A rental firm needs a self-propelled pallet wrapping robot: a battery cart that drives itself round a standing pallet and wraps it in stretch film. Its customers have loads that are too tall, light or unsteady to move onto a fixed wrapper. Users change every week and few are trained. They knock the machine, lean on it and leave it uncharged. It goes out by lorry on a tail lift, and repairs are done in the firm's depot with hand tools.

It works on dry, dusty warehouse floors among people on foot. It must stop when it touches someone, and stay stopped until somebody resets it. One person must be able to steer it by hand between jobs. It must charge with its covers shut, from the firm's 110 V leads with IEC C13 connectors.

This is a middle-priced product. The maker is a sheet-metal and turning shop that welds its frames by hand and can't pay for large moulds.

| Target | Value |
|---|---|
| Output | 300 a year |
| Film cover | from a pallet deck at 144 mm to 2,000 mm |
| Film roll | 500 mm wide, core 76 mm, up to 250 mm across and 20 kg |
| Film stretch | at least 200% |
| Travel when wrapping | at least 65 m/min |
| Film's rise | at least 4 m/min |
| Parked size | up to 1,850 long, 1,500 wide, 2,450 mm high |
| Mass with full roll | up to 380 kg |
| Electrical | 24 V, 950 W of motors |
| Work on one charge | 8 h |
| Ramp, driven by hand | 4° |
| Tilt without tipping, film at the top | 8° |
| Stop after a touch, from full speed | within 500 mm |
| Turning load on the steering | 140 N m |
| Lean on any cover | 300 N |

# The design

**What the numbers ask for**

The full roll weighs 20 kg and has to rise to 2 m on a narrow cart, so balance comes first. I plan on 340 kg with that roll. On a 4° ramp, with 2% rolling drag, it needs 340 × 9.81 × (0.070 + 0.02) = 300 N of push. At full speed the concern is stopping, because people walk nearby.

**A tall mast on a low, heavy cart**

A telescopic mast would park lower, but a fixed one of 2,190 mm already passes under 2,450, so a second stage would only add parts and play. The mast stands at the drive axle and the film carriage hangs behind it. The two batteries, 31 kg each, go well forward to balance the carriage.

The chassis is an 8 mm deck with folded cheeks below. The drive wheels are 250 mm across. Two 200 mm front wheels sit close together on one steered fork, 695 mm ahead of the axle.

**Following the pallet without a steering motor**

A steering motor with distance sensors would need a gearbox that survives the 140 N m kick, plus another drive and more for a hirer to upset. Instead a rubber feeler wheel runs along the load on an arm fixed to the fork, and a spring turns the fork toward the pallet. With the fork straight, the feeler's axis lies 226 mm ahead of the kingpin, and that is the lever on which the load's side pushes back. An estimated 38 N m from the spring therefore presses it on with 38 / 0.226 = 170 N.

The wheel is normally 35 to 105 mm above the floor. Its spindle slides in a clamp, so it can be raised by about 65 mm to run on a pallet's top boards instead of dipping between its blocks.

At 45° the steering lever meets 30 mm posts. The kick puts 140 / 0.0655 = 2,140 N on a post. That bends its foot, 66 mm below, to 2,140 × 66 / 2,651 = 53 MPa.

The feeler reaches furthest at 17.5° right. Past that angle, more steering pulls it away from the load. A run must therefore start with the feeler touching, and a switch worked by the lever shows when the fork is turned past 31.5°.

**One motor for two driven wheels**

Two hub motors would need two drives kept in step round every corner. One 400 W transaxle with a differential does it mechanically. It turns the wheels at up to 97 rpm, which is 76 m/min. Its rated 17 N m a wheel gives 2 × 17 / 0.125 = 272 N, and its peak gives 544 N. The ramp's 300 N lies between them, so it is for short climbs.

**Stopping softly**

The spring brake holds 4 N m ahead of a 31:1 gear, so 4 × 31 / 0.125 = 992 N at the floor. From the motor's full 1.27 m/s that takes 1.27² / (2 × 992 / 340) = 0.28 m, plus 0.13 m for each 0.1 s before it bites. The travel drive is therefore set to 1.1 m/s, or 66 m/min, which stops in 1.1² / (2 × 992 / 340) + 0.11 = 0.32 m.

A rigid bumper bar would need all that travel in its mounts. I use a rubber-faced loop of 2 mm spring steel, hinged at each end on a sprung crank. Either end gives 12 mm and opens its own switch early in that travel. The loop then bends, over a free depth of about 360 mm. A loop 80 mm shallower would hold the stop only from about 60 m/min, below the travel target. From 66 the fork could still reach whoever was touched.

Bumper, foot plate and both stop buttons share a two-channel circuit with a monitored reset. If the bumper stays pressed, the brake is released by hand and the robot pushed clear.

**Lifting the film**

A strap winch goes slack if the carriage catches, and then drops it. A closed 08B chain holds the carriage both ways. The worm gearmotor locks itself, so the lift needs no brake. On a 15-tooth sprocket of 30.5 mm radius, 30 N m gives 980 N. The carriage with a full roll weighs an estimated 76 kg, or 745 N.

The mast is folded from 3 mm sheet, 140 by 200 mm, with a steel channel welded inside each side. Four acetal rollers of 51 mm run in the channels' 52 mm gaps. Hand welding won't hold the width closely, so each roller stud gets a washer picked from 1 to 3 mm.

**Stretching the film before it reaches the load**

With only a braked roll, the pallet itself would have to resist the stretching pull, and a light load could shift. Two geared rubber rollers stretch the film inside the carriage. The film lies on the same side of both, so they must turn the same way, and each meshes with its own gear on the motor's shaft. The pairs are 45:45 and 22:77, a ratio of 3.5:1 or 250%.

The fast roller, 60 mm across at 400 rpm, delivers up to 75 m/min, enough for the 66 m/min of travel. A sprung dancer evens out the corners. The rollers' door swings open for threading, and a sensor stops the feed.

The roll stands outside the carriage wall on the 8 mm base. Its 200 N acts 300 mm from the section through the slow roller's 62 mm hole, giving about 200 × 300 / (186 × 8² / 6) = 30 MPa. A full roll passes 13 mm behind the hood when low.

**Steering by hand**

A curved tiller of 50 by 25 mm tube hinges low in the fork. A 750 N gas spring on an arm of at least 21 mm gives 16 N m, against an estimated 12 from the tiller's weight, so it rises when let go. The spring lies level, where oil can't cushion its end, so it is bought with damping over the whole stroke.

With the fork straight, the feeler's spring pulls the lowered grips, 0.78 m from the kingpin, aside with about 38 / 0.78 = 49 N. Whether one person can comfortably steer against that is to be tested.

**Power and wiring**

Motors of 400, 350 and 200 W make 950 W, or 40 A at 24 V. Two 12 V, 100 Ah gel batteries store 2,400 Wh. Drained by no more than 80%, they allow a mean of 240 W for 8 h. A robot left switched on would drain them flat, so it needs a low-voltage cut-out that also switches off the control gear.

The 110 V charger's cord ends at a C14 inlet behind a window in the rear of the hood, so the firm's C13 leads plug in with the covers shut. A steel bracket on the deck takes the plug's push, not the plastic. Carriage cables run in an energy chain inside the mast.

**Making 300 a year**

Frames are laser-cut, folded and welded, and round parts are turned. The hood would need a huge injection mould. It is vacuum-formed from 3 mm ABS instead, with 3.3° of draft on its skirt, as a red shell and a lift-off dome. Only the tiller head is injection moulded, as two like halves from one small mould. Motors, wheels, bearings, chain, switches and controls are bought.

**Assembly and depot repair**

The chassis is welded first, then takes transaxle, fork, feeler and bumper. The mast is built lying down with slide, chain and motor, then bolted on with six M10 screws. Carriage, panel, the plate with the control gear and the charger follow, then the shell. Batteries go in through the hatch under the dome, which two rubber latches hold, and the tiller comes last.

**Check against the brief**

- **Film cover:** the limit switches let the roll's edges travel from 108 to 2,222 mm, so met at the top. Film narrows as it stretches, and the 36 mm of overlap at the pallet's deck is to be tested.
- **Roll:** met, with a cone for the 76 mm core and 13 mm between a 250 mm roll and the hood. **Stretch:** met, 250% by gearing.
- **Travel:** met at the 66 m/min that the drive is set to. That is only 1 m/min above the target, so it is to be timed on full and on nearly flat batteries. **Rise:** met, 5 m/min.
- **Parked size:** met, with 1,741 mm from bumper to carriage knob, 1,337 mm across feeler and full roll, and 2,190 mm high with the carriage down. That leaves 163 mm of width for the feeler's hoop, to be checked with the fork at right lock.
- **Mass:** met, 340 kg. **Electrical:** met, 24 V and 950 W.
- **Eight hours:** to be tested against the 240 W mean.
- **Ramp:** met by the drive for short climbs, entered with the fork straight, but missed at the bumper. The bumper's lower edge, 45 mm up and 588 mm ahead of the front wheels, touches at 4.4°. At 4° that leaves it just under 4 mm to sag. The play in the two hinge pins at each end adds up to 0.9 mm over a height of about 86 mm, so the nose sinks by 0.9 / 86 × 650 = 7 mm and rubs. A 1.6 mm washer between hinge plate and chassis at each lower screw tips it up again by about 1.6 / 140 × 657 = 7.5 mm, to be checked.
- **Tilt:** estimated at 10°, to be tested.
- **Stop:** at the bumper, about 0.32 m if the brake bites in 0.1 s and the tyres don't skid, to be timed. That is less than the loop's free depth of about 360 mm, so the fork stops short of whoever was touched. Missed at feeler and full roll, which reach out past the bumper and have no stop switch of their own. The full roll, and the feeler with its arm, each need a sprung hoop ahead that opens the stop circuit, with its reach worked out from the timed stop. The roll's must pass outside the hood, and the feeler's over the bumper and clear of the load. Missed at the rear too, where the robot reverses at 0.3 m/s without any stop switch: it needs a contact strip there that covers chassis and carriage.
- **Steering load:** met at the stops, with 53 MPa against S235's 235. Not shown at the lever, whose square on the kingpin is to be worked out, and missed at the feeler arm. A fork let go from full left lock is estimated to bring the arm to its yield. A leg in its way would fare worse, so the fork needs a damper. Its force and place are to be worked out, and it must be tested to let the feeler still follow corners.
- **Lean:** met by the rear cover, at 300 × 320 / 4 / (230 × 3² / 6) = 70 MPa against 235; the side covers, the gear cover and the ABS hood are to be tested.
- **Output:** the processes suit 300 a year. **Price:** not costed; parts and hours are to be priced before release.

One more trade-off: the fork pocket lies ahead of the centre of mass, so the robot can't be carried on forks. It is driven on board. An untrained hirer might still try an open pocket and tip the robot, so a 3 mm plate is welded over each of its mouths.

The hoops and the rear strip I ask for under Stop and the damper under Steering load are still missing from the model that follows. All of them hold up its release, because each keeps someone from being hurt. The washers I ask for under Ramp and the batteries' cut-out are missing too.

design.py (build123d, millimetres) builds the pieces and their assembly, and ends with product, the parts list, where each made piece names the folder of its shop programs. Its other words: bodies: what moves as one, the first standing still; joins: how the copies of a body hold; joints: a tree, each at 0 in the pose drawn; flexible: thin and springy; stops: copies that meet at the end of a range; loops: pins that close a linkage; couples: gears, screws, belts and cables; followers: pushed along until they touch; rolls: how it runs on the floor; springs: their two ends; cables: drawn only; order: each copy with the way it comes from, and how far; show: about six seconds of the product at work; along: threaded on before the wire is fixed; prop: only held or worked on; bends: pressed aside as the other moves; carries: the load of its use; yearly: how many are made in a year; spec: the ratings, loads, sizes and flows of such a product; drives: what moves each axis; tools: tool points with their payload. Part 1 of 6:

FILE: design.py
"""Self-propelled pallet wrapping robot. x runs rearward from the drive axle, y toward the pallet, z up."""

import functools
import math

from build123d import *


CUT = Mode.SUBTRACT
UP, DOWN, REAR, FRONT, RIGHT, LEFT = (0, 0, 1), (0, 0, -1), (1, 0, 0), (-1, 0, 0), (0, 1, 0), (0, -1, 0)
SIDES = (-1, 1)  # left, right
CLEAR = {3: 3.4, 4: 4.5, 5: 5.5, 6: 6.6, 8: 9, 10: 11, 12: 13}  # clearance holes; tapped holes are drawn at the thread's size
PRESS = 0.02  # how much smaller than a bearing its seat is in metal
SLIP = 0.04  # how much smaller than a bearing's bore a zinc-plated shaft is turned, for the inner ring to slide on
CLINCH = {4: (5.4, 7.9, 2), 6: (8.7, 11, 4)}  # self-clinching nuts: hole, body, height
SINK = {5: 11.2, 8: 17.92}  # ISO 10642 heads
CIRCLIPS = {12: 11.5, 15: 14.3}  # DIN 471 grooves

# Chassis
AXLE_Z, TYRE_D, TYRE_W, RIM_D, WHEEL_Y = 125, 250, 50, 192, 295
DECK_Z, DECK_TOP, DECK_HALF, SILL_Z, HALF_W = 264, 272, 353, 34, 360
BOX_FRONT, BULKHEAD_X, BOX_REAR, REAR_X, CHEEK_Y, COVER_T = -610, -492, -143, 118, 270, 2
POCKET_W, POCKET_Z, POCKET_X = 148, 216, -566  # plated over, because it lies ahead of the centre of mass
SKID_XS, SKID_Z = (60, 104), 12  # heels behind the wheels catch a backward tip at 7 degrees
COVER_SCREWS = [(x, z) for x in (BULKHEAD_X + 17, BOX_REAR - 17) for z in (SILL_Z + 11, DECK_Z - 11)]
REAR_SCREWS = [(s * 185, z) for s in SIDES for z in (90, 215)]
AXLE_PAD, SADDLE_Y, SADDLE_PITCH, SADDLE_Z = 40, 247, 72, 90  # the transaxle's square seats
DECK_GROMMETS, MAST_ENTRY, BULKHEAD_CABLE_Y, RELEASE_AT = [(-80, s * 200) for s in SIDES], (86, -30), 240, (-85, -238)

# Hood: level outlines as (z, front, rear, half width, nose length, nose width, rear corner radius)
HOOD_WALL, HOOD_DRAFT, SKIRT_Z, SKIRT_SCREW_Z, RIM_Z = 3, 3.3, 265, 286, 492
SHELL_RINGS = [(265, -822, 132, 362, 229, 346, 60), (334, -818, 128, 358, 225, 342, 56), (403, -812, 124, 354, 223, 338, 54),
               (440, -800, 122, 351, 223, 335, 54), (463, -780, 120.5, 345, 223, 328, 54), (484, -752, 119, 332, 222, 315, 54),
               (505, -712, 109, 306, 216, 288, 55), (520, -670, 82, 262, 196, 244, 55), (533, -614, 25, 198, 160, 180, 55),
               (543, -542, -70, 126, 116, 108, 50), (550, -455, -200, 58, 58, 44, 35)]
DOME_RINGS = [(492, -510, 112, 298, 53, 200, 52), (535, -502, 109, 294, 63, 205, 54), (570, -477, 106, 288, 88, 215, 60),
              (604, -438, 99, 275, 118, 218, 70), (635, -396, 81, 251, 135, 205, 85), (664, -348, 48, 210, 136, 174, 95),
              (690, -292, 3, 152, 116, 124, 86), (708, -233, -50, 90, 74, 72, 58), (716, -172, -112, 28, 22, 20, 18)]
PULL_X, PULL_Z, PULL_L, PULL_H = -35, 575, 76, 30
MAST_GAP, NOTCH_R, NOTCH_STEP = 3, 10, (35, 70)
LATCH_Y, LATCH_ZS = 170, (455, 535)
RAIL_XS, RAIL_Y = (-430, 30), 295

# Batteries and control gear
BATTERY, BATTERY_X, BATTERY_Y, TRAY_T = (330, 172, 212), -395, 94, 2  # 12 V 100 Ah; well forward, against the raised carriage
BATTERY_TOP, TRAY_H, TIE_Y, POLE = DECK_TOP + TRAY_T + BATTERY[2], 20, 202, (135, -55)
CHARGER_AT, CHARGER_PITCH, INTERLOCK_Z, EARTH_AT = (-340, 250), 236, 345, (-175, 310)
CHARGER_H, CORD_X, CORD_GRIP_H, CORD_D, CORD_LANE, CORD_TOP = 125, 66, 20, 7, 300, 445  # the charger's mains cord
INLET_AT, INLET_WINDOW, INLET_BRACKET, INLET_T = (255, 308), (56, 34, 10), (78, 66, 58), 4  # (y, z) in the shell's rear wall
INLET_BODY, INLET_DEPTH, INLET_TAB, INLET_FLANGE, INLET_PITCH, INLET_PLAY = (27, 19.5, 3), 16, 10, 3, 40, 0.3  # IEC 60320 C14, screw-on
BOOT_GRIP, EARTH_WASHER = 0.8, (8.4, 15, 0.8)  # how far the inlet's boot is stretched on each side; DIN 6797 A
PLATE_X, PLATE_T, PLATE_HALF, PLATE_TOP, PLATE_FEET = -140, 4, 265, 545, [(-120, y) for y in (-257, -100, 100, 257)]
DRIVE_SPOTS = [(-185, z) for z in (345, 420, 495)]  # travel, lift, film feed: (y, z) on the plate
PLC_SPOT, CONTACTOR_SPOT, FUSE_SPOT, TERMINAL_SPOT, BOARD_SPOT, SAFETY_SPOT = (185, 490), (145, 360), (225, 360), (0, 375), (0, 490), (-40, 318)
DRIVE_PITCH, PLC_PITCH, CONTACTOR_PITCH, FUSE_PITCH, TERMINAL_PITCH, SAFETY_PITCH, POST_FUSE_H = 140, 136, 72, 52, 170, 104, 10
BOARD, BOARD_HOLES, STANDOFF_H, PLUG_H = (190, 100, 1.6), [(x, y) for x in (-90, 0, 90) for y in (-45, 45)], 10, 10

# Steering; the fork's own x runs rearward from the kingpin
KINGPIN_X, STEER, STEER_RIGHT, STEER_LEFT = -695, -25, -45, 45
HOUSING_Z, HOUSING_TOP, HOUSING_PCD = 256, 330, 82
FORK_Z, FORK_TOP, FORK_IN, FORK_OUT = 212, 222, 28, 34
CASTER_D, CASTER_RIM, CASTER_Y = 200, 156, 95
LEVER_Z, LEVER_T, LEVER_W, SPRING_ARM, STOP_ARM, PIN_FLAT = 333, 10, 30, 80, 72, 10.5
CORNER_AT, CORNER_TRIP, LOBE_R, LOBE_RAMP = 80, -31.5, 54, 30  # the fork steers 33 to 41 at a pallet's corner and under 30 along its side
STEER_BUFFER, STEER_BUFFER_AT = (50, 45), (272, 185)  # takes the feeler arm before the lever meets its stop
STOP_D, SPRING_Z, SPRING_POST = 30, 372, (-600, -320)
ARM_X, ARM_Y, ARM_Z, ARM_SECTION, ARM_R, ARM_KINK, ARM_RUNS = -135, 45, 189, (40, 30, 2), 120, 30, (75, 118, 408)
ARM_SCREWS, ARM_OVERHANG = [(-169, 60), (-169, 95), (-101, 72)], 33
FEELER_D, FEELER_W, FEELER_Z, FEELER_TOP = 320, 70, 35, 340
TILLER_CENTRE, TILLER_R, TILLER_FROM, TILLER_TO, TILLER_SECTION = (500, 255), 710, -10, 60, (25, 50, 2)
TILLER_HEEL, TILLER_TIP, HINGE_AT, STRUT_ARM, TILLER_SWING = 90, 75, 37, 26, 70
GRIP_ANGLES, GRIP_D, GRIP_WALL, GRIP_REACH, GRIP_R = (45, 59), 20, 1.5, 140, 50
HEAD_FROM, HEAD_TO, HEAD_W, HEAD_T, HEAD_WALL, HEAD_SCREWS, HEAD_BUTTONS = 15, 150, 66, 44, 2.5, (30, 58), (92, 118)
STRUT_FOOT, STRUT_Y, BAR_D, CHEEK_Z = (-45, 64), -44, 12, 80
HEEL_PIN = 12  # the shoulder in the gas spring's eye at the tiller
BOSS_Y = STRUT_Y + HEEL_PIN / 2
TILLER_SENSOR = (-196, 160)

# Bumper
BAND_CENTRE, BAND_R, BAND_FLARE, BAND_RUN, BAND_Z, BAND_H, BAND_T = -902.4, 369.6, 6, 237, 95, 100, 2  # deep enough to stop within
BAND_SCREWS, SCREW_RISE, STRAP_ANGLE, STRAP_W = (30, 55), 25, 28, 16
KNUCKLE_D, KNUCKLE_L, LEAF_T, LEAF_L, LEAF_PIN = 20, 83, 4, 70, 8
CRANK_PIVOT, CRANK_H, CRANK_T, CRANK_WEB, CRANK_NOTCH = (-626, 228), 89.5, 3, -30, -10
CRANK_PIN, CRANK_FLOAT = 90, 1.5  # the tips spread by 1.4 as the cranks swing, so their pins run in slots
CRANK_SPRING, CRANK_SWITCH, CRANK_STOP, HINGE_T = 66, 58, 82, 6  # along the crank from its pivot
HINGE_ZS, HINGE_SCREWS = (45, 210), [(272, 70), (296, 70), (300, 162)]

# Switches
SWITCH_HALF, SWITCH_SCREWS, SETTING = 12, [(-10, -25), (10, -25)], 6  # EN 50047 hole pitch; slots set strikers and corner switch
SWITCH_ROLLER, SWITCH_TRIP, SWITCH_PRESS, SWITCH_TRAVEL = 9, 2, 4, 6  # roller plunger
TRIP_LEVER, TRIP_ROLLER, TRIP_PRESS, TRIP_TRAVEL, TRIP_SHAFT = 30, 18, 30, 60, -10  # roller lever: it opens at 20 degrees
PIN_STROKE, PIN_GAP = 15, 0.3  # long-stroke plunger: it opens at 1

# Mast and lift
MAST_X0, MAST_X1, MAST_HALF, MAST_LIP, MAST_Z, MAST_TOP, MAST_T = -20, 120, 100, 70, 282, 2190, 3
FOOT_SCREWS = [(x, s * y) for s in SIDES for x, y in ((-44, 80), (0, 124), (98, 124))]
GUIDE_X, GUIDE_SECTION, GUIDE_TOP = 83, (60, 25, 4), 2163
CAP_T, CAP_SCREW_XS, CAP_SCREW_Z, STRIP_HALF, STRIP_T, STRIP_SCREW_Y, STRIP_FOOT_Z = 4, (15, 92), 2177, 59, 2, 25, 298
CHAIN_X, CHAIN_PITCH, CHAIN_LINKS, SPROCKET_TEETH, SPROCKET_Z, CHAIN_H = 10, 12.7, 298, 15, 2135, 11.8  # ISO 606 08B-1
SPROCKET_R = CHAIN_PITCH / 2 / math.sin(math.pi / SPROCKET_TEETH)
CHAIN_RUN = (CHAIN_LINKS - SPROCKET_TEETH) * CHAIN_PITCH / 2
RETURN_Z, JACK_AT, LIFT_FLANGE_PCD = SPROCKET_Z - CHAIN_RUN, (-30, 27), 75
TAKE_UP, LET_OFF = 15, 6  # the return sprocket's travel down and up; two links are 12.7 of it
CLAMP_ZS, CLAMP_TOOTH, CHAIN_BAR_X = [SPROCKET_Z - k * CHAIN_PITCH for k in (5.5, 7.5)], (7, 11, 4), 46
LIFT_DOWN, LIFT_UP, BUFFER_H, BUFFER_X = 1650, 4, 15, 75
SLIDE_HALF, SLIDE_T, SLIDE_X, SLIDE_WEB, SLIDE_ZS, ROLLER_ZS = 67, 5, 40, (1890, 2085), (1947, 2167), (1965, 2135)  # inside the mast
ROLLER_D, SLIDE_SCREWS, SLIDE_CABLE_Z = 51, [(s * 22, z) for s in SIDES for z in (1915, 2070)], 1992
ROLLER_PLAY, SHIM_T = 0.5, 2  # each stud's washer is picked from 1 to 3 thick to suit the welded mast
SLIDE_CABLE = (-20, SLIDE_CABLE_Z)
LIMIT_X, LIMIT_ZS, STRIKER_SCREWS, STRIKER_X, LOWER_STRIKER_SCREWS = 150, (1885, 2100), (2103, 2122), 103, [(-121, 213), (-121, 245)]
RAMP_ANGLE, RAMP_RISE, RAMP_DWELL = 30, 18, 8  # a limit opens 20 before the slide meets its buffers
MAST_GROMMET, MOTOR_CABLE, DUCT_X, DUCT_W, DUCT_ZS = (12, 420), (-70, 1860), -8, 40, (460, 1830)
LOOP_R, LINK_W, LINK_ZS, LUG_T, LUG_DROP, LUG_PITCH = 38, 20, (1270, 2106), 6, 13, 12  # energy chain and its end links
GUARD_XS, GUARD_ZS, GUARD_D, STRIP_DUCT_ZS = (100, 127), (2016, 2024.1), 8, (360, 1190)

# Panel; its controls lie at (across, up) from the middle of the face
PANEL_PLAN, PANEL_Z, PANEL_H, PANEL_T = [(-20, 70), (-163, 70), (-163, 20), (-58, -85), (-20, -85)], 1395, 375, 2
PANEL_SCREWS, PANEL_CABLE, BEACON_AT = [(y, PANEL_Z + dz) for y in (-52, -5) for dz in (-140, 140)], (-66, 1295), (-75, 10)
PANEL_PLUG, BEACON_PITCH = (-33, PANEL_Z), 36
FACE_SCREWS = [(u, v) for u in (-63, 63) for v in (-178, 178)]
POWER, GAUGE, DISPLAY, START, STOP, PAUSE, RESET = (-30, 152), (24, 152), (0, 93), (-30, -82), (30, -82), (-30, -150), (30, -150)
KNOBS, GAUGE_CUT, DISPLAY_CUT, BUTTON_HOLE = [(-30, -7), (30, -7)], (36, 24), (98, 60), 22.3  # IEC 60947-5-1 mounting hole

# Carriage; its own z starts on the top of its base plate
CARRIAGE_Z, CARRIAGE_X, DECKS_T, TOP_Z, COVER_Z, COVER_TOP = 1712, 190, 8, 542, 539, 596
CARRIAGE_PLAN = [(CARRIAGE_X, -85), (438, -85), (438, 265), (270, 265), (CARRIAGE_X, 135)]
SLOW, FAST, FEED_TURN = (345, 0), (345, 99), 35
MODULE, GEAR_TEETH, GEAR_W, GEAR_HUB, BACKLASH = 2, {"slow": 77, "small": 22, "feed": 45}, 12, 3, 0.4  # 77 : 22 stretches 250 %
ROLLER_Z, ROLLER_L, STRETCH_D, CORE_D, CORE_WALL, CUP_PCD, FEED_PITCH = 16, 510, 60, 50, 3, 76, 74  # cores and bearing cups
PLUG_D, PLUG_L, FEED_SPIGOT = 45, 25, 25
GEAR_Z, JOURNAL_TOP, KEY_W, KEY_FLOOR, GEAR_BORE, GEAR_HUB_D, GEAR_KEYWAY = 558, 591.5, 5, 4.5, 15, 26, 9.8
IDLER_D, IDLER_SPACER, END_ZS, END_T = 25, 3, (8, 529), 5
GEAR_FLOAT, IDLER_FLOAT = 0.3, 0.4  # end play under the gears' clips, and each way at an idler's inner rings
ENTRY_IDLER, DOOR_IDLERS = (255, -58), [(314, -41), (350, 47), (338, 160), (392, 232)]
DOOR_PIVOT, DOOR_SWING, DOOR_STOP_R, DOOR_STOP_ANGLE, DOOR_PLAN = (422, 247), 100, 19, 200, [(345, -82), (416, -82), (436, 15), (436, 228)]
DOOR_ZS, DOWEL_D, LATCH_RUN, LATCH_THROW = (4, 538), 10, 21, 8
LATCH_D, LATCH_REACH, LATCH_LEAD = 10, 4, 0.5  # the bolt's bevel of 24 degrees starts short of the plate
DANCER_PIVOT, DANCER_ARM, DANCER_ANGLE, DANCER_SWING, DANCER_ZS = (298, 140), 96, 12, 30, (1.5, 535.5)
DANCER_PIN_R, DANCER_PIN_D, DANCER_POST, DANCER_SPRING_Z = 55, 11, (416, 222), 564
DOOR_SENSOR, PHOTOCELL, TOP_CABLE, PLUG_SPOT = (404, 92), (368, 250), (236, 140), (0, 440)
SENSOR_NOTCH_W, SENSOR_NOTCH_GAP = 20, 5  # in the door's top plate, and how far it ends from the sensor's axis
FOOT_Z, FOOT_T, FOOT_TRAVEL, FOOT_SWITCH = -30, 2, 14, (280, 35)
FOOT_HANGERS = [(208, -60), (208, 120), (365, 247), (400, -120)]
COVER_SCREW_YS, COVER_CONTROLS, CONTROL_CUT, CONTROL_T = {"front": (-70, 120), "rear": (-35, 225)}, [(70, 568), (180, 568)], 36, 3
SPINDLE, SPINDLE_L, FILM_Z, FILM_D, FILM_CORE, FILM_W = (270, -300), 425, 26, 170, 76, 500  # 3 inch core
CONE_TAPER, CONE_FLANGE, CONE_NOSE = 3, 16, 90  # the taper seats cores of 76 to 77
DISC_T, LINING, CONE_TOP, BRAKE_COIL = 2, (90, 60, 3), 122, (28, 2.5, 28)  # the roll's brake keeps about 20 N in the film


def at(point, way=UP, x=None):
    """The place at a point whose z axis looks the given way."""
    return Plane(origin=point, z_dir=way, x_dir=x).location


def polar(radius, angle, centre=(0, 0)):
    return centre[0] + radius * math.cos(math.radians(angle)), centre[1] + radius * math.sin(math.radians(angle))


def circle_of(radius, count, start=0):
    return [polar(radius, start + 360 * k / count) for k in range(count)]


def block(x0, x1, y0, y1, z0, z1, mode=Mode.ADD, r=0, along=Axis.Z):
    """A box between limits; r rounds its edges along one axis."""
    box = Solid.make_box(abs(x1 - x0), abs(y1 - y0), abs(z1 - z0), Plane((min(x0, x1), min(y0, y1), min(z0, z1))))
    add(box.fillet(r, box.edges().filter_by(along)) if r else box, mode=mode)


def boss(d, length, points, way=UP, mode=Mode.ADD):
    """Cylinders that start at the points and run the given way."""
    with Locations(*[at(p, way) for p in points]):
        Cylinder(d / 2, length, align=(Align.CENTER, Align.CENTER, Align.MIN), mode=mode)


def holes(d, depth, points, way=UP):
    boss(d, depth, points, way, CUT)


def blind(d, depth, points, way=UP):
    """Tapped holes: the thread to its depth, then the tap drill and its point."""
    core = d - {3: 0.5, 4: 0.7, 5: 0.8, 6: 1, 8: 1.25, 10: 1.5}[d]
    holes(d, depth, points, way)
    holes(core, depth + d / 2, points, way)
    with Locations(*[at(p, way) * Pos(0, 0, depth + d / 2) for p in points]):
        Cone(core / 2, 0, 0.3 * core, align=(Align.CENTER, Align.CENTER, Align.MIN), mode=CUT)


def countersinks(d, points, way):
    with Locations(*[at(p, way) for p in points]):
        Cone(SINK[d] / 2, 0, SINK[d] / 2, align=(Align.CENTER, Align.CENTER, Align.MIN), mode=CUT)


def outline(*corners):
    """A face through corners (x, y) or (x, y, corner radius)."""
    points = [Vector(c[0], c[1]) for c in corners]
    if sum(a.cross(b).Z for a, b in zip(points, points[1:] + points[:1])) < 0:
        points, corners = points[::-1], corners[::-1]
    face = Face(Wire.make_polygon(points))
    for point, corner in zip(points, corners):
        if len(corner) > 2 and corner[2]:
            face = face.fillet_2d(corner[2], [face.vertices().sort_by_distance(point)[0]])
    return face


def rounded(w, h, r, x=0, y=0):
    return outline(*[(x + a * w / 2, y + b * h / 2, r) for a, b in ((-1, -1), (1, -1), (1, 1), (-1, 1))])


def setting_slot(d, x, y):
    """A screw's slot along y, to set a switch by."""
    return rounded(CLEAR[d], CLEAR[d] + SETTING, CLEAR[d] / 2 - 0.01, x, y)


def hexagon(across):
    return outline(*circle_of(across / math.sqrt(3), 6))


def shifted(points, by, closed=False):
    """A polyline moved square to itself, to the left."""
    points = [Vector(*p[:2]) for p in points]
    normals = [Vector(*UP).cross(b - a).normalized() for a, b in zip(points, points[1:] + points[:closed])]
    pairs = zip(normals[-1:] + normals, normals) if closed else zip(normals[:1] + normals, normals + normals[-1:])
    return [tuple(p + (m + n) * (by / (1 + m.dot(n))))[:2] for p, (m, n) in zip(points, pairs)]


def folded(t, *points):
    """Section of a sheet that lies left of the polyline, bent with an inside radius of one thickness."""
    ways = [Vector(*b) - Vector(*a) for a, b in zip(points, points[1:])]
    turns = [0, *(1 if a.cross(b).Z > 0 else -1 for a, b in zip(ways, ways[1:])), 0]
    radius = {1: 2 * t, -1: t, 0: 0}
    return outline(*[(*p, radius[k]) for p, k in zip(points, turns)], *[(*p, radius[-k]) for p, k in zip(shifted(points, t), turns)][::-1])


def prism(face, start, end, axis=Axis.Z, mode=Mode.ADD):
    """Extrudes a face drawn in (x, y), (x, z) or (y, z) between two stations of the third axis."""
    plane, way = (Plane.XY, UP) if axis == Axis.Z else (Plane.XZ, RIGHT) if axis == Axis.Y else (Plane.YZ, REAR)
    extrude(Pos(Vector(way) * start) * plane.location * face, amount=end - start, dir=way, mode=mode)


def pan(t, height, corners):
    """A tray on z = 0 with a flange folded up on every side of an anticlockwise outline; the corners are left open for welding."""
    floor, inside = shifted(corners, 2 * t, True), shifted(corners, t, True)
    prism(outline(*floor), 0, t)
    for k in range(len(corners)):
        a, b, c, d = (Vector(*p) for p in (floor[k - 1], floor[k], inside[k - 1], inside[k]))
        way = (b - a).normalized()
        side = Plane(origin=a + way * t / 2, x_dir=Vector(*UP).cross(way), z_dir=way)
        bend = Face(Wire([Edge.make_three_point_arc((0, 0), polar(2 * t, 225, (0, 2 * t)), (-2 * t, 2 * t)), Edge.make_line((-2 * t, 2 * t), (-t, 2 * t)),
                          Edge.make_three_point_arc((-t, 2 * t), polar(t, 225, (0, 2 * t)), (0, t)), Edge.make_line((0, t), (0, 0))]))
        extrude(side.location * bend, amount=(b - a).length - t, dir=way)
        wall = Plane(origin=c + way * 0.3, x_dir=side.x_dir, z_dir=way)
        extrude(wall.location * outline((-t, 2 * t), (0, 2 * t), (0, height), (-t, height)), amount=(d - c).length - 0.6, dir=way)


def turned(*corners, mode=Mode.ADD):
    """Revolves a half section about z; corners are (diameter, z) or (diameter, z, chamfer)."""
    points, section = [Vector(c[0] / 2, c[1]) for c in corners], []
    for k, (p, c) in enumerate(zip(points, corners)):
        section += [p + (q - p).normalized() * c[2] for q in (points[k - 1], points[(k + 1) % len(points)])] if len(c) > 2 else [p]
    revolve(Plane.XZ.location * outline(*[(p.X, p.Y) for p in section]), Axis.Z, mode=mode)


def arc_slot(centre, radius, start, end, width, pin):
    """A curved slot whose ends stop a pin at the two angles."""
    slack = math.degrees((width - pin) / 2 / radius)
    with BuildSketch() as slot:
        with BuildLine():
            path = CenterArc(centre, radius, start + slack, end - start - 2 * slack)
        SlotArc(path, width)
    return slot.sketch.face()


def point(place, x=0, y=0, z=0):
    return tuple((place * Pos(x, y, z)).position)


def on_tiller(angle, along=0, out=0):
    """A place on the tiller tube in the fork's frame: z runs up the tube, x outward from its curve."""
    x, z = polar(TILLER_R, 180 - angle, TILLER_CENTRE)
    return Pos(x, 0, z) * Rot(0, angle, 0) * Rot(0, 0, 180) * Pos(out, 0, along)


def on_skirt(x, y, facing):
    """A screw's place on the outside of the shell; x and y lie on its lower edge."""
    lean, (u, v) = math.radians(HOOD_DRAFT), polar(1, facing)
    inset = (SKIRT_SCREW_Z - SKIRT_Z) * math.tan(lean)
    return at((x - u * inset, y - v * inset, SKIRT_SCREW_Z), (u * math.cos(lean), v * math.cos(lean), math.sin(lean)), (-v, u, 0))


def switch_screws(place):
    return [place * at((SWITCH_HALF, y, z), REAR) for y, z in SWITCH_SCREWS]


def ears(spot, pitch):
    return [(spot[0] + s * pitch / 2, spot[1]) for s in SIDES]


# ---------------------------------------------------------------- places

WHEELS = [at((0, s * WHEEL_Y, AXLE_Z), (0, s, 0), REAR) for s in SIDES]
_, SKIRT_FRONT, SKIRT_REAR, SKIRT_HALF, *_ = SHELL_RINGS[0]
SKIRT = ([on_skirt(x, s * SKIRT_HALF, s * 90) for s in SIDES for x in (-490, -95)] + [on_skirt(SKIRT_REAR, s * LATCH_Y, 0) for s in SIDES]
         + [on_skirt(SKIRT_FRONT + 1.1, s * 50, 180 - s * 3.7) for s in SIDES])
PULLS = [at((PULL_X, s * 286.6, PULL_Z), (0, s * math.cos(math.radians(15)), math.sin(math.radians(15))), (-s, 0, 0)) for s in SIDES]
PULL_WINDOW = rounded(PULL_L, PULL_H, 5, PULL_X, PULL_Z - 0.5)
NOTCH_X, NOTCH_Y = MAST_X0 - MAST_GAP, MAST_HALF + MAST_GAP
LATCH_XS = (121, 108.9)  # the rear walls of shell and dome at the latch's two ends
LATCH_NUTS = [at((x - HOOD_WALL, s * LATCH_Y, z), FRONT) for x, z in zip(LATCH_XS, LATCH_ZS) for s in SIDES]
BATTERIES = [Pos(BATTERY_X, s * BATTERY_Y, DECK_TOP + TRAY_T) * Rot(0, 0, 90 + s * 90) for s in SIDES]
TIES = [(BATTERY_X, s * TIE_Y) for s in SIDES]
POLES = [b * Pos(s * POLE[0], POLE[1], BATTERY[2] + 8) for b in BATTERIES for s in SIDES]
PLATE = at((PLATE_X, 0, 0), REAR, RIGHT)
GEAR_EARS = [e for spot, pitch in [*((s, DRIVE_PITCH) for s in DRIVE_SPOTS), (PLC_SPOT, PLC_PITCH), (CONTACTOR_SPOT, CONTACTOR_PITCH),
                                   (FUSE_SPOT, FUSE_PITCH), (TERMINAL_SPOT, TERMINAL_PITCH), (SAFETY_SPOT, SAFETY_PITCH)] for e in ears(spot, pitch)]
BOARD_POSTS = [(BOARD_SPOT[0] + x, BOARD_SPOT[1] + y) for x, y in BOARD_HOLES]

KINGPIN = Pos(KINGPIN_X, 0, 0)
FORK = KINGPIN * Rot(0, 0, STEER)
HOUSING_SCREWS = circle_of(HOUSING_PCD / 2, 4, 45)
STOP_ANGLE = math.degrees(math.asin((LEVER_W + STOP_D) / 2 / STOP_ARM))
STOPS = [polar(STOP_ARM, 180 + a, (KINGPIN_X, 0)) for a in (STEER_RIGHT - STOP_ANGLE, STEER_LEFT + STOP_ANGLE)]
CORNER = KINGPIN * Rot(0, 0, 90 + CORNER_AT) * Pos(0, SWITCH_PRESS - LOBE_R, 0)
CORNER_SWITCH = CORNER * at((0, 0, LEVER_Z + LEVER_T / 2), RIGHT, REAR)
CORNER_FEET = [(-SWITCH_HALF - 23, y) for y in (-47, -25)]
CASTERS = [FORK * at((0, s * CASTER_Y, CASTER_D / 2), (0, s, 0)) for s in SIDES]
KINK = math.radians(ARM_KINK)
FEELER_AT = (ARM_X - 2 * ARM_R * (1 - math.cos(KINK)) - ARM_RUNS[1] * math.sin(KINK),
             ARM_Y + ARM_RUNS[0] + 2 * ARM_R * math.sin(KINK) + ARM_RUNS[1] * math.cos(KINK) + ARM_RUNS[2] - ARM_OVERHANG)
FEELER = FORK * Pos(*FEELER_AT)
BAR_OUT = (TILLER_SECTION[0] + BAR_D) / 2
HINGE, HEEL = point(on_tiller(TILLER_FROM, -HINGE_AT)), point(on_tiller(TILLER_FROM, -HINGE_AT - STRUT_ARM, BAR_OUT))
STOP_BARS = [point(on_tiller(-5, 0, -BAR_OUT)), point(Pos(HINGE) * Rot(0, -TILLER_SWING, 0) * Pos(-Vector(HINGE)) * on_tiller(TILLER_FROM, -HINGE_AT - 46, -BAR_OUT))]
HEAD = FORK * on_tiller(TILLER_TO)
TILLER_EXIT = FORK * on_tiller(-7) * at((-TILLER_SECTION[0] / 2, 0, 0), REAR)  # for the lead
GRIP_ENDS = [Vector(point(on_tiller(a))) for a in GRIP_ANGLES]
GRIP_SPAN = (GRIP_ENDS[1] - GRIP_ENDS[0]).length
GRIPS = [FORK * at((GRIP_ENDS[0] + GRIP_ENDS[1]) / 2 + (0, s * TILLER_SECTION[1] / 2, 0), (0, s, 0), GRIP_ENDS[1] - GRIP_ENDS[0]) for s in SIDES]
STOWED = FORK * at((TILLER_SENSOR[0], TILLER_SECTION[1] / 2 + 2, TILLER_SENSOR[1]), RIGHT)
STRUT_L = math.dist(STRUT_FOOT, HEEL[::2])
STRUT = FORK * at((STRUT_FOOT[0], STRUT_Y, STRUT_FOOT[1]), (HEEL[0] - STRUT_FOOT[0], 0, HEEL[2] - STRUT_FOOT[1]), RIGHT)

BAND_TANGENT = polar(BAND_R, 90 - BAND_FLARE, (BAND_CENTRE, 0))
BAND_END = polar(BAND_RUN, -BAND_FLARE, BAND_TANGENT)
BAND_SIDES = [Pos(0, 0, BAND_Z), Pos(0, 0, BAND_Z) * Rot(180, 0, 0)]  # right, left
LEAF = at((*BAND_END, 0), (*polar(1, 90 - BAND_FLARE), 0), (*polar(-1, -BAND_FLARE), 0))  # x runs forward along the strip, z outward
BAND_HOLES = [LEAF * Pos(run, s * SCREW_RISE) for run in BAND_SCREWS for s in SIDES]
STRAP = at((*polar(BAND_R, 180 - STRAP_ANGLE, (BAND_CENTRE, 0)), 0), (*polar(1, 180 - STRAP_ANGLE), 0), UP)
STRAP_HOLES, STRAP_FACE = [STRAP * Pos(s * SCREW_RISE, 0) for s in SIDES], math.sqrt((BAND_R - BAND_T) ** 2 - (STRAP_W / 2) ** 2) - BAND_R
LEAF_AXIS = point(LEAF, LEAF_PIN, 0, -BAND_T - LEAF_T - KNUCKLE_D / 2)[:2]
CRANKS = [side * Pos(*CRANK_PIVOT) for side in BAND_SIDES]
CRANK_TIP, HINGE_X = Vector(*LEAF_AXIS) - Vector(*CRANK_PIVOT), BOX_FRONT - HINGE_T
CRANK_SWING = math.degrees(math.atan((HINGE_X - CRANK_PIVOT[0]) / CRANK_STOP))
HINGE_PINS = [Pos(x, -s * y, BAND_Z) for x, y in (CRANK_PIVOT, LEAF_AXIS) for s in SIDES]
CRANK_COILS = [crank * at((HINGE_X - CRANK_PIVOT[0], CRANK_SPRING, 0), FRONT) for crank in CRANKS]
BUMPER_SWITCH_AT = (CRANK_PIVOT[1] + CRANK_SWITCH, BAND_Z + (CRANK_H - CRANK_T) / 2)
BUMPER_SWITCHES = [at((CRANK_PIVOT[0] + CRANK_NOTCH + PIN_GAP, s * BUMPER_SWITCH_AT[0], BUMPER_SWITCH_AT[1]), FRONT) for s in SIDES]

LIFT_AXIS, RETURN_AXIS = at((MAST_X0, 0, SPROCKET_Z), REAR, RIGHT), at((MAST_X0, 0, RETURN_Z), REAR, RIGHT)
LIFT_SCREWS = circle_of(LIFT_FLANGE_PCD / 2, 4, 45)
ROLLERS = [at((GUIDE_X, s * SLIDE_HALF, z), (0, s, 0), REAR) for s in SIDES for z in ROLLER_ZS]
LIMITS = [at((LIMIT_X, -SLIDE_HALF - SWITCH_HALF, z), way, LEFT) for z, way in zip(LIMIT_ZS, (DOWN, UP))]
TRIPS = [limit * at((0, 0, TRIP_SHAFT), REAR, UP) * Rot(0, 0, turn) for limit, turn in zip(LIMITS, (0, -TRIP_PRESS))]
TRIP_REACH, TRIP_ASIDE = polar(TRIP_LEVER, TRIP_PRESS)
RAMP_X, RAMP_RUN = LIMIT_X + TRIP_ASIDE - TRIP_ROLLER / 2, RAMP_RISE / math.tan(math.radians(RAMP_ANGLE))
RAMP_ZS = [z + lift + s * (TRIP_SHAFT + TRIP_REACH - RAMP_DWELL) for s, z, lift in zip(SIDES, LIMIT_ZS, (-LIFT_DOWN, LIFT_UP))]
LOOP_X = MAST_X1 - STRIP_T - LUG_T - LINK_W / 2
LINKS = [Pos(LOOP_X, s * LOOP_R, z) * Rot(0, 0, 90 - s * 90) * Pos(-LINK_W / 2, 0, 0) for s, z in zip(SIDES, LINK_ZS)]  # fixed, moving
BUFFERS = [(BUFFER_X, s * (SLIDE_HALF - SLIDE_T / 2)) for s in SIDES]
CHAIN_OUT, CHAIN_IN = SPROCKET_R + CHAIN_H / 2, SPROCKET_R - CHAIN_H / 2
CLAMP_SCREWS = [(CHAIN_OUT + 7, z) for z in CLAMP_ZS]
PANEL_FRONT = at((*((a + b) / 2 for a, b in zip(*PANEL_PLAN[2:4])), PANEL_Z), (-1, -1, 0), (1, -1, 0))
FACE = PANEL_FRONT * Pos(0, 0, PANEL_T)

CARRIAGE = Pos(0, 0, CARRIAGE_Z)
TOP_FACE = TOP_Z + DECKS_T
# The film lies on the same side of both rollers, so they must turn the same way: each meshes with a gear on the motor's shaft.
PAIRS = [(GEAR_TEETH["small"], GEAR_TEETH["slow"]), (GEAR_TEETH["feed"], GEAR_TEETH["feed"])]
TO_SLOW, TO_FAST, ROLLER_PITCH = *(MODULE * sum(pair) / 2 for pair in PAIRS), math.dist(SLOW, FAST)
FEED = polar(TO_SLOW, 90 + math.degrees(math.acos((TO_SLOW ** 2 + ROLLER_PITCH ** 2 - TO_FAST ** 2) / (2 * TO_SLOW * ROLLER_PITCH))), SLOW)
FEED_AXIS = CARRIAGE * Pos(*FEED)
STRETCH = [CARRIAGE * Pos(x, y) * Rot(0, 0, 180 + 180 / led + math.degrees(math.atan2(y - FEED[1], x - FEED[0])) * (1 + lead / led))
           for (x, y), (lead, led) in zip((SLOW, FAST), PAIRS)]
CUPS = [CARRIAGE * at((*c, z), way, REAR) for z, way in ((-DECKS_T, UP), (TOP_FACE, DOWN)) for c in (SLOW, FAST)]
CUP_SCREWS = circle_of(CUP_PCD / 2, 3)
FEED_SCREWS = [(x * FEED_PITCH / 2, y * FEED_PITCH / 2) for x in SIDES for y in SIDES]
FEED_MOTOR = Pos(*FEED, TOP_Z) * Rot(0, 0, FEED_TURN)
DANCER = CARRIAGE * Pos(*DANCER_PIVOT) * Rot(0, 0, DANCER_ANGLE)
DANCER_PIN = polar(DANCER_PIN_R, DANCER_ANGLE + 90, DANCER_PIVOT)
SENSOR = Pos(*DANCER_PIVOT, TOP_FACE) * Rot(0, 0, 50)
SENSOR_SCREWS = [point(SENSOR, *p)[:2] for p in ears((0, 0), 40)] + ears(PHOTOCELL, 40)
IDLERS = [CARRIAGE * Pos(*c, ROLLER_Z) for c in (*DOOR_IDLERS, polar(DANCER_ARM, DANCER_ANGLE, DANCER_PIVOT), ENTRY_IDLER)]
DOOR_STOP = polar(DOOR_STOP_R, DOOR_STOP_ANGLE, DOOR_PIVOT)
FACET = Vector(*DOOR_PLAN[2]) - Vector(*DOOR_PLAN[1])
LATCHES = [at(Vector(*DOOR_PLAN[1], z) + FACET.normalized() * LATCH_RUN, way, FACET.cross(Vector(*UP))) for z, way in ((0, DOWN), (TOP_Z, UP))]
LATCH_SCREWS, LATCH_BOLT = [(-8, -50), (8, -50)], 8
COVER_PLAN = shifted(CARRIAGE_PLAN, -1.7, True)
COVER_FIXINGS = [at((COVER_PLAN[k][0], y, TOP_Z + DECKS_T / 2), way) for k, side, way in ((0, "front", FRONT), (1, "rear", REAR)) for y in COVER_SCREW_YS[side]]
CONTROLS = [CARRIAGE * at((CARRIAGE_PLAN[1][0], y, z), REAR) for y, z in COVER_CONTROLS]
FOOT_PIN = CARRIAGE * at((*FOOT_SWITCH, FOOT_Z + PIN_GAP), DOWN)
FILM = CARRIAGE * Pos(*SPINDLE)
BRAKE_SEAT = FILM * Pos(0, 0, CONE_TOP + 3)
HEAD_HALVES = [HEAD * at((0, 0, 0), (0, s, 0), (-s, 0, 0)) for s in SIDES]
TILLER_BUTTONS, TILLER_STOP = [half * Pos(0, y, HEAD_W / 2) for half in HEAD_HALVES for y in HEAD_BUTTONS], HEAD * Pos(0, 0, HEAD_TO)
EARTH = Pos(*EARTH_AT, DECK_TOP) * Rot(0, 0, -90)
CORD_EXIT = (CHARGER_AT[0] + CORD_X, CHARGER_AT[1], DECK_TOP + CHARGER_H + CORD_GRIP_H)
INLET, MAINS_GLAND = at((REAR_X, *INLET_AT), REAR, RIGHT), at((REAR_X - INLET_BRACKET[0], *INLET_AT), FRONT, UP)
BOOTS = [pole * Rot(0, 0, a) for pole, a in zip(POLES, (180, 90, -90, 180))]
LUGS = [boot * Pos(0, 0, POST_FUSE_H * (k == 2)) for k, boot in enumerate(BOOTS)]  # the third is plus, and lies on its fuse


# ---------------------------------------------------------------- hood

def ring(z, front, rear, half, nose_x, nose_y, corner):
    with BuildSketch(Plane.XY.offset(z)) as level:
        with BuildLine():
            nose = EllipticalCenterArc((front + nose_x, half - nose_y), nose_x, nose_y, 90, arc_size=90)
            Line((front + nose_x, half), (rear - corner, half))
            tail = CenterArc((rear - corner, half - corner), corner, 0, 90)
            mirror(about=Plane.XZ)
            Line(nose @ 1, (front, nose_y - half))
            Line(tail @ 0, (rear, corner - half))
        make_face()
    return level.sketch.face()


def inner_rings(rings, wall=HOOD_WALL):
    """The outlines one wall thickness further in, measured square to the surface."""
    inner = []
    for k, (z, front, rear, half, nose_x, nose_y, corner) in enumerate(rings):
        below, above = rings[max(k - 1, 0)], rings[min(k + 1, len(rings) - 1)]
        leans = [math.atan2(abs(above[i] - below[i]), above[0] - below[0]) for i in (1, 2, 3)]
        drop = wall * math.sin((leans[0] + leans[2]) / 2) * (k > 0)
        f, r, h = ((wall - drop * math.sin(lean)) / math.cos(lean) for lean in leans)
        inner.append((z - drop, front + f, rear - r, half - h, nose_x - 0.85 * f, nose_y - 0.85 * h, corner - (r + h) / 2))
    return inner


def eased(rings, count):
    """Outlines at even steps on smooth curves through the given ones."""
    steps = [math.dist(a[:4], b[:4]) for a, b in zip(rings, rings[1:])]
    rates = [[(v - u) / h for u, v in zip(a, b)] for a, b, h in zip(rings, rings[1:], steps)]
    slopes = [rates[0], *([2 * p * q / (p + q) if p * q > 0 else 0 for p, q in zip(a, b)] for a, b in zip(rates, rates[1:])), rates[-1]]
    out = []
    for i in range(count):
        s, k = i * sum(steps) / (count - 1), 0
        while k < len(steps) - 1 and s > steps[k]:
            s, k = s - steps[k], k + 1
        t, h = s / steps[k], steps[k]
        out.append([(1 + 2 * t) * (1 - t) ** 2 * a + t * (1 - t) ** 2 * h * p + t * t * (3 - 2 * t) * b + t * t * (t - 1) * h * q
                    for a, b, p, q in zip(rings[k], rings[k + 1], slopes[k], slopes[k + 1])])
    return out


@functools.cache
def shell_body(inside=False):
    """The shell as a solid lump: its outside, or the forming tool that is its inside."""
    rings = eased(SHELL_RINGS, 26)
    return Solid.make_loft([ring(*r).outer_wire() for r in (inner_rings(rings) if inside else rings)])


@functools.cache
def dome_body(inside=False):
    rings = eased(DOME_RINGS, 30)
    return Solid.make_loft([ring(*r).outer_wire() for r in (inner_rings(rings) if inside else rings)])


def hatch():
    """The opening in the shell that the dome drops into, with 1.5 of room all round."""
    _, front, rear, half, nose_x, nose_y, corner = DOME_RINGS[0]
    return ring(0, front - 1.5, rear + 1.5, half + 1.5, nose_x + 1.5, nose_y + 1.5, corner + 1.5)


def drill_at(places, d, depth, start=0):
    """Holes against the z axis of each place, from start above it."""
    with Locations(*[p * Pos(0, 0, start) for p in places]):
        Cylinder(d / 2, depth + start, align=(Align.CENTER, Align.CENTER, Align.MAX), mode=CUT)


def make_shell():
    with BuildPart() as part:
        add(shell_body())
        add(shell_body(True), mode=CUT)
        prism(hatch(), 470, 600, mode=CUT)
        block(90, 150, -NOTCH_Y, NOTCH_Y, SKIRT_Z - 5, 600, CUT)
        prism(rounded(*INLET_WINDOW, *INLET_AT), REAR_X, SKIRT_REAR, Axis.X, CUT)  # for the charging plug
        drill_at(SKIRT, 6.5, 8, 3)
        holes(CLEAR[5], 12, [(LATCH_XS[0] + 3, s * LATCH_Y, LATCH_ZS[0]) for s in SIDES], FRONT)
    return part.part


def make_dome():
    with BuildPart() as part:
        add(dome_body())
        add(dome_body(True), mode=CUT)
        block(NOTCH_X, 150, -NOTCH_Y, NOTCH_Y, RIM_Z - 5, 750, CUT, r=NOTCH_R)
        block(NOTCH_X - NOTCH_STEP[0], 0, -NOTCH_STEP[1] / 2, NOTCH_STEP[1] / 2, RIM_Z, 750, CUT, r=NOTCH_R)
        prism(PULL_WINDOW, -320, 320, Axis.Y, CUT)
        holes(CLEAR[5], 12, [(LATCH_XS[1] + 3, s * LATCH_Y, LATCH_ZS[1]) for s in SIDES], FRONT)
    return part.part


def make_dome_pull():
    """Flush pull, bonded into the dome."""
    with BuildPart() as part:
        prism(rounded(PULL_L + 8, PULL_H + 8, 9), 0.1, 2.1)
        prism(rounded(PULL_L - 0.6, PULL_H - 0.8, 5.7), -18, 0.1)
        prism(rounded(PULL_L - 5, PULL_H - 5, 4), -16, 3, mode=CUT)
    return part.part


def make_hood_latch():
    """Rubber draw latch: screwed to the shell, its eye stretched over a stud on the dome."""
    (x0, x1), (z0, z1) = LATCH_XS, LATCH_ZS
    with BuildPart() as part:
        prism(outline((x0, z0 - 10), (x0 + 8, z0 - 10, 3), (x0 + 8, z0 + 35, 20), (x1 + 8, z1 - 12, 10), (x1 + 8, z1 + 22, 3), (x1, z1 + 22),
                      (x1, z1 - 14), (x0, z0 + 32)), -12, 12, Axis.Y)
        holes(CLEAR[5], 40, [(x1 - 5, 0, z0)], REAR)
        holes(7.7, 40, [(x1 - 5, 0, z1)], REAR)
    return part.part


def make_latch_stud():
    with BuildPart() as part:
        turned((0, -13), (5, -13, 0.6), (5, 0.3), (8, 0.3), (8, 8), (12, 8), (12, 11, 1), (0, 11))
    return part.part


def make_shell_tab():
    """Leans with the shell's wall; the origin is the screw's place on the shell's outside."""
    lean = math.radians(HOOD_DRAFT)
    floor = lambda z: (DECK_TOP - SKIRT_SCREW_Z - z * math.sin(lean)) / math.cos(lean)
    face = -HOOD_WALL - 0.2
    with BuildPart() as part:
        prism(folded(5, (12, face), (floor(face), face), (floor(-42), -42)), -12, 12, Axis.X)
        holes(5, 10, [(0, 0, 0)], DOWN)
    return part.part


def make_dome_rail():
    with BuildPart() as part:
        prism(folded(3, (RAIL_XS[1], DECK_TOP), (RAIL_XS[1], RIM_Z - 0.1), (RAIL_XS[0], RIM_Z - 0.1), (RAIL_XS[0], DECK_TOP)), -15, 15, Axis.Y)
    return part.part

# ---------------------------------------------------------------- chassis

def make_deck():
    _, _, _, _, nose_x, nose_y, _ = SHELL_RINGS[0]
    inset = SKIRT_HALF - DECK_HALF
    nose = lambda a: (SKIRT_FRONT + nose_x - polar(nose_x - inset, a)[0], DECK_HALF - (nose_y - inset) + polar(nose_y - inset, a)[1])
    under = lambda points: [(*p[:2], DECK_Z) for p in points]
    with BuildPart() as part:
        with BuildSketch(Plane.XY.offset(DECK_Z)):
            with BuildLine():
                FilletPolyline((REAR_X, 0), (REAR_X, DECK_HALF), nose(90), radius=50)
                ThreePointArc(nose(90), nose(72), nose(50))
                ThreePointArc(nose(50), nose(25), (nose(0)[0], 0))
                mirror(about=Plane.XZ)
            make_face()
        extrude(amount=DECK_TOP - DECK_Z)
        holes(62.4, 8, under([(KINGPIN_X, 0)]))
        holes(16.3, 8, under([SPRING_POST, *STOPS]))
        holes(32, 8, under([*DECK_GROMMETS, MAST_ENTRY]))
        prism(rounded(20, 32, 9.99, RELEASE_AT[0], RELEASE_AT[1] - 5), DECK_Z, DECK_TOP, mode=CUT)
        holes(CLEAR[10], 8, under([*FOOT_SCREWS, JACK_AT]))
        holes(8, 8, under([(KINGPIN_X + x, y) for x, y in HOUSING_SCREWS] + TIES + [EARTH_AT]))
        holes(6, 8, under(PLATE_FEET + [point(CORNER, *p) for p in CORNER_FEET]))
        holes(5, 8, under(ears(CHARGER_AT, CHARGER_PITCH)))
    return part.part


def make_right_cheek():
    with BuildPart() as part:
        prism(folded(5, (REAR_X, 160), (REAR_X, CHEEK_Y), (BULKHEAD_X + 4, CHEEK_Y)), SILL_Z, DECK_Z)
        prism(rounded(AXLE_PAD + 8, 2 * AXLE_Z + AXLE_PAD + 4, 20), CHEEK_Y - 6, CHEEK_Y + 1, Axis.Y, CUT)
        prism(outline((SKID_XS[0], SILL_Z), (SKID_XS[0] + 22, SKID_Z, 10), (SKID_XS[1], SKID_Z, 6), (SKID_XS[1], SILL_Z)), CHEEK_Y - 5, CHEEK_Y, Axis.Y)
        holes(5, 5, [(REAR_X, y, z) for y, z in REAR_SCREWS if y > 0], FRONT)
    return part.part


def make_left_cheek():
    with BuildPart() as part:
        add(mirror(make_right_cheek(), Plane.XZ, mode=Mode.PRIVATE))
    return part.part


def make_bulkhead():
    y, x = HALF_W - COVER_T, BULKHEAD_X
    with BuildPart() as part:
        prism(folded(4, (x + 30, y), (x, y), (x, -y), (x + 30, -y)), SILL_Z, DECK_Z)
        holes(17, 4, [(x, s * BULKHEAD_CABLE_Y, BUMPER_SWITCH_AT[1]) for s in SIDES], REAR)
        for s in SIDES:
            holes(CLINCH[6][0], 4, [(u, s * y, z) for u, z in COVER_SCREWS[:2]], (0, -s, 0))
    return part.part


def make_box_wall():
    """Closes the side box ahead of the wheel; turned over, it serves the other side."""
    y, middle = HALF_W - COVER_T, (SILL_Z + DECK_Z) / 2
    with BuildPart() as part:
        prism(folded(4, (BOX_REAR, CHEEK_Y), (BOX_REAR, y), (BOX_REAR - 30, y)), SILL_Z - middle, DECK_Z - middle)
        holes(CLINCH[6][0], 4, [(x, y, z - middle) for x, z in COVER_SCREWS[2:]], LEFT)
    return part.part


def make_fork_pocket():
    w, y = POCKET_W / 2, HALF_W - 6.5
    with BuildPart() as part:
        prism(folded(3, (-w, DECK_Z), (-w, POCKET_Z), (w, POCKET_Z), (w, DECK_Z)), -y, y, Axis.Y)
    return part.part


def make_pocket_plate():
    """Closes a mouth of the fork pocket, where forks would tip the robot."""
    with BuildPart() as part:
        prism(rounded(POCKET_W - 2, DECK_Z - POCKET_Z - 2, 3, 0, (DECK_Z + POCKET_Z) / 2), -1.5, 1.5, Axis.Y)
    return part.part


def make_right_bumper_box():
    with BuildPart() as part:
        prism(folded(3, (BULKHEAD_X, HALF_W - 25), (BULKHEAD_X, HALF_W), (BOX_FRONT, HALF_W), (BOX_FRONT, 255), (BOX_FRONT + 30, 255)), SILL_Z, POCKET_Z)
        holes(CLINCH[6][0], 3, [(BOX_FRONT, *p) for p in HINGE_SCREWS], REAR)
        holes(22, 3, [(BOX_FRONT, *BUMPER_SWITCH_AT)], REAR)
        holes(10, 3, [(BOX_FRONT, CRANK_PIVOT[1] + CRANK_SPRING, BAND_Z), (BOX_FRONT, *STEER_BUFFER_AT)], REAR)
    return part.part


def make_left_bumper_box():
    with BuildPart() as part:
        add(mirror(make_right_bumper_box(), Plane.XZ, mode=Mode.PRIVATE))
    return part.part


def make_axle_seat():
    with BuildPart() as part:
        block(-55, 55, -18, 18, 0, 25)
        holes(10, 25, [(*p, 0) for p in ears((0, 0), SADDLE_PITCH)])
    return part.part


def make_saddle():
    top, pad = AXLE_Z + AXLE_PAD / 2 - 2, AXLE_PAD / 2
    with BuildPart() as part:
        prism(outline((-52, SADDLE_Z, 4), (52, SADDLE_Z, 4), (52, top, 2), (pad + 0.3, top, 1), (pad + 0.3, AXLE_Z - pad, 2),
                      (-pad - 0.3, AXLE_Z - pad, 2), (-pad - 0.3, top, 1), (-52, top, 2)), -10, 10, Axis.Y)
        holes(CLEAR[10], 60, [(*p, SADDLE_Z) for p in ears((0, 0), SADDLE_PITCH)])
    return part.part


def make_side_cover():
    with BuildPart() as part:
        prism(rounded(BOX_REAR - BULKHEAD_X - 1, DECK_Z - SILL_Z, 2, (BOX_REAR + BULKHEAD_X) / 2, (DECK_Z + SILL_Z) / 2), 0, COVER_T, Axis.Y)
        holes(CLEAR[6], COVER_T, [(x, 0, z) for x, z in COVER_SCREWS], RIGHT)
    return part.part


def make_rear_cover():
    with BuildPart() as part:
        prism(rounded(2 * CHEEK_Y - 12, DECK_Z - SILL_Z, 3, 0, (DECK_Z + SILL_Z) / 2), 0, 3, Axis.X)
        holes(CLEAR[5], 3, [(0, *p) for p in REAR_SCREWS + LOWER_STRIKER_SCREWS], REAR)
    return part.part


def make_transaxle():
    """Case, motor and brake; the origin is the middle of the axle."""
    with BuildPart() as part:
        boss(AXLE_PAD, 570, [(0, -285, 0)], RIGHT)
        boss(130, 110, [(0, -55, 0)], RIGHT)
        boss(66, 170, [(0, -85, 0)], RIGHT)
        prism(outline((10, -55), (10, 60), (-170, 82, 50), (-170, -32, 50)), -55, 5, Axis.Y)
        boss(97, 155, [(-115, -55, 25)], LEFT)
        boss(80, 38, [(-115, -210, 25)], LEFT)
        block(-135, -95, -150, -110, 65, 82, r=4)  # plug socket
        boss(10, 150, [(*RELEASE_AT, 30)])
        boss(16, 45, [(*RELEASE_AT, 170)])
        for s in SIDES:
            block(-AXLE_PAD / 2, AXLE_PAD / 2, s * (SADDLE_Y - 20), s * (SADDLE_Y + 16), -AXLE_PAD / 2, AXLE_PAD / 2, r=3, along=Axis.Y)
            holes(25.1, 226, [(0, s * 60, 0)], (0, s, 0))
    return part.part


def make_half_shaft():
    with BuildPart() as part:
        turned((0, 60.1 - WHEEL_Y), (25, 60.1 - WHEEL_Y), (25, 0), (20, 0), (20, 45, 1), (0, 45))
        prism(rounded(6, 36, 2.99, 0, 23), 6.5, 11, Axis.X, CUT)  # DIN 6885 keyway
        blind(8, 22, [(0, 0, 45)], DOWN)
    return part.part


def make_wheel_centre():
    """Cast centre whose web folds in and out six times."""
    with BuildPart() as part:
        turned((20, 0, 0.5), (56, 0, 1), (56, 8), (RIM_D - 14, 8), (RIM_D - 10, 0), (RIM_D, 0), (RIM_D, TYRE_W), (RIM_D - 10, TYRE_W),
               (RIM_D - 14, TYRE_W - 7), (56, TYRE_W - 7), (54, 46), (20, 46, 0.5))
        for k in range(12):
            a, z0, z1 = 30 * k, *((14, TYRE_W) if k % 2 else (0, TYRE_W - 13))
            w = 14 if k % 2 else 10
            prism(outline(polar(31, a - w + 3), (*polar(88, a - w), 3), (*polar(88, a + w), 3), polar(31, a + w - 3)), z0, z1, mode=CUT)
        block(0, 12.8, -3, 3, 0, TYRE_W, CUT)
    return part.part


def tyre(d, rim, width, edge):
    with BuildPart() as part:
        boss(d, width, [(0, 0, 0)])
        fillet(part.edges().filter_by(GeomType.CIRCLE), edge)
        holes(rim, width, [(0, 0, 0)])
    return part.part


# ---------------------------------------------------------------- bumper

def band(section):
    """Sweeps a section, drawn as (outward, up), along the strip's outer face."""
    start = Plane(origin=(*BAND_END, 0), x_dir=(*polar(1, 90 - BAND_FLARE), 0), z_dir=(*polar(1, -BAND_FLARE), 0)).location
    drawn = start * section
    extrude(drawn, amount=BAND_RUN, dir=(*polar(-1, -BAND_FLARE), 0))
    tangent = Pos(*polar(-BAND_RUN, -BAND_FLARE)) * drawn
    revolve(tangent, Axis((BAND_CENTRE, 0, 0), UP), 180 + 2 * BAND_FLARE)
    extrude(Rot(180, 0, 0) * drawn, amount=BAND_RUN, dir=(*polar(-1, BAND_FLARE), 0))
    return [side * hole for side in (Location(), Rot(180, 0, 0)) for hole in BAND_HOLES + STRAP_HOLES]


def make_bumper_strip():
    with BuildPart() as part:
        screws = band(rounded(BAND_T, BAND_H, 0, -BAND_T / 2))
        drill_at(screws, CLEAR[6], BAND_T)
    return part.part


def make_bumper_rubber():
    """Four-rib buffer profile, sold by the metre."""
    rib = BAND_H / 4
    crest = [c for k in range(4) for z in [k * rib - BAND_H / 2] for c in ((4, z + 1.5), (11, z + 4, 6), (11, z + rib - 4, 6), (4, z + rib - 1.5))]
    with BuildPart() as part:
        screws = band(outline((0, -BAND_H / 2), (4, -BAND_H / 2), *crest, (4, BAND_H / 2), (0, BAND_H / 2)))
        drill_at(screws, 12, 0, 12)
    return part.part
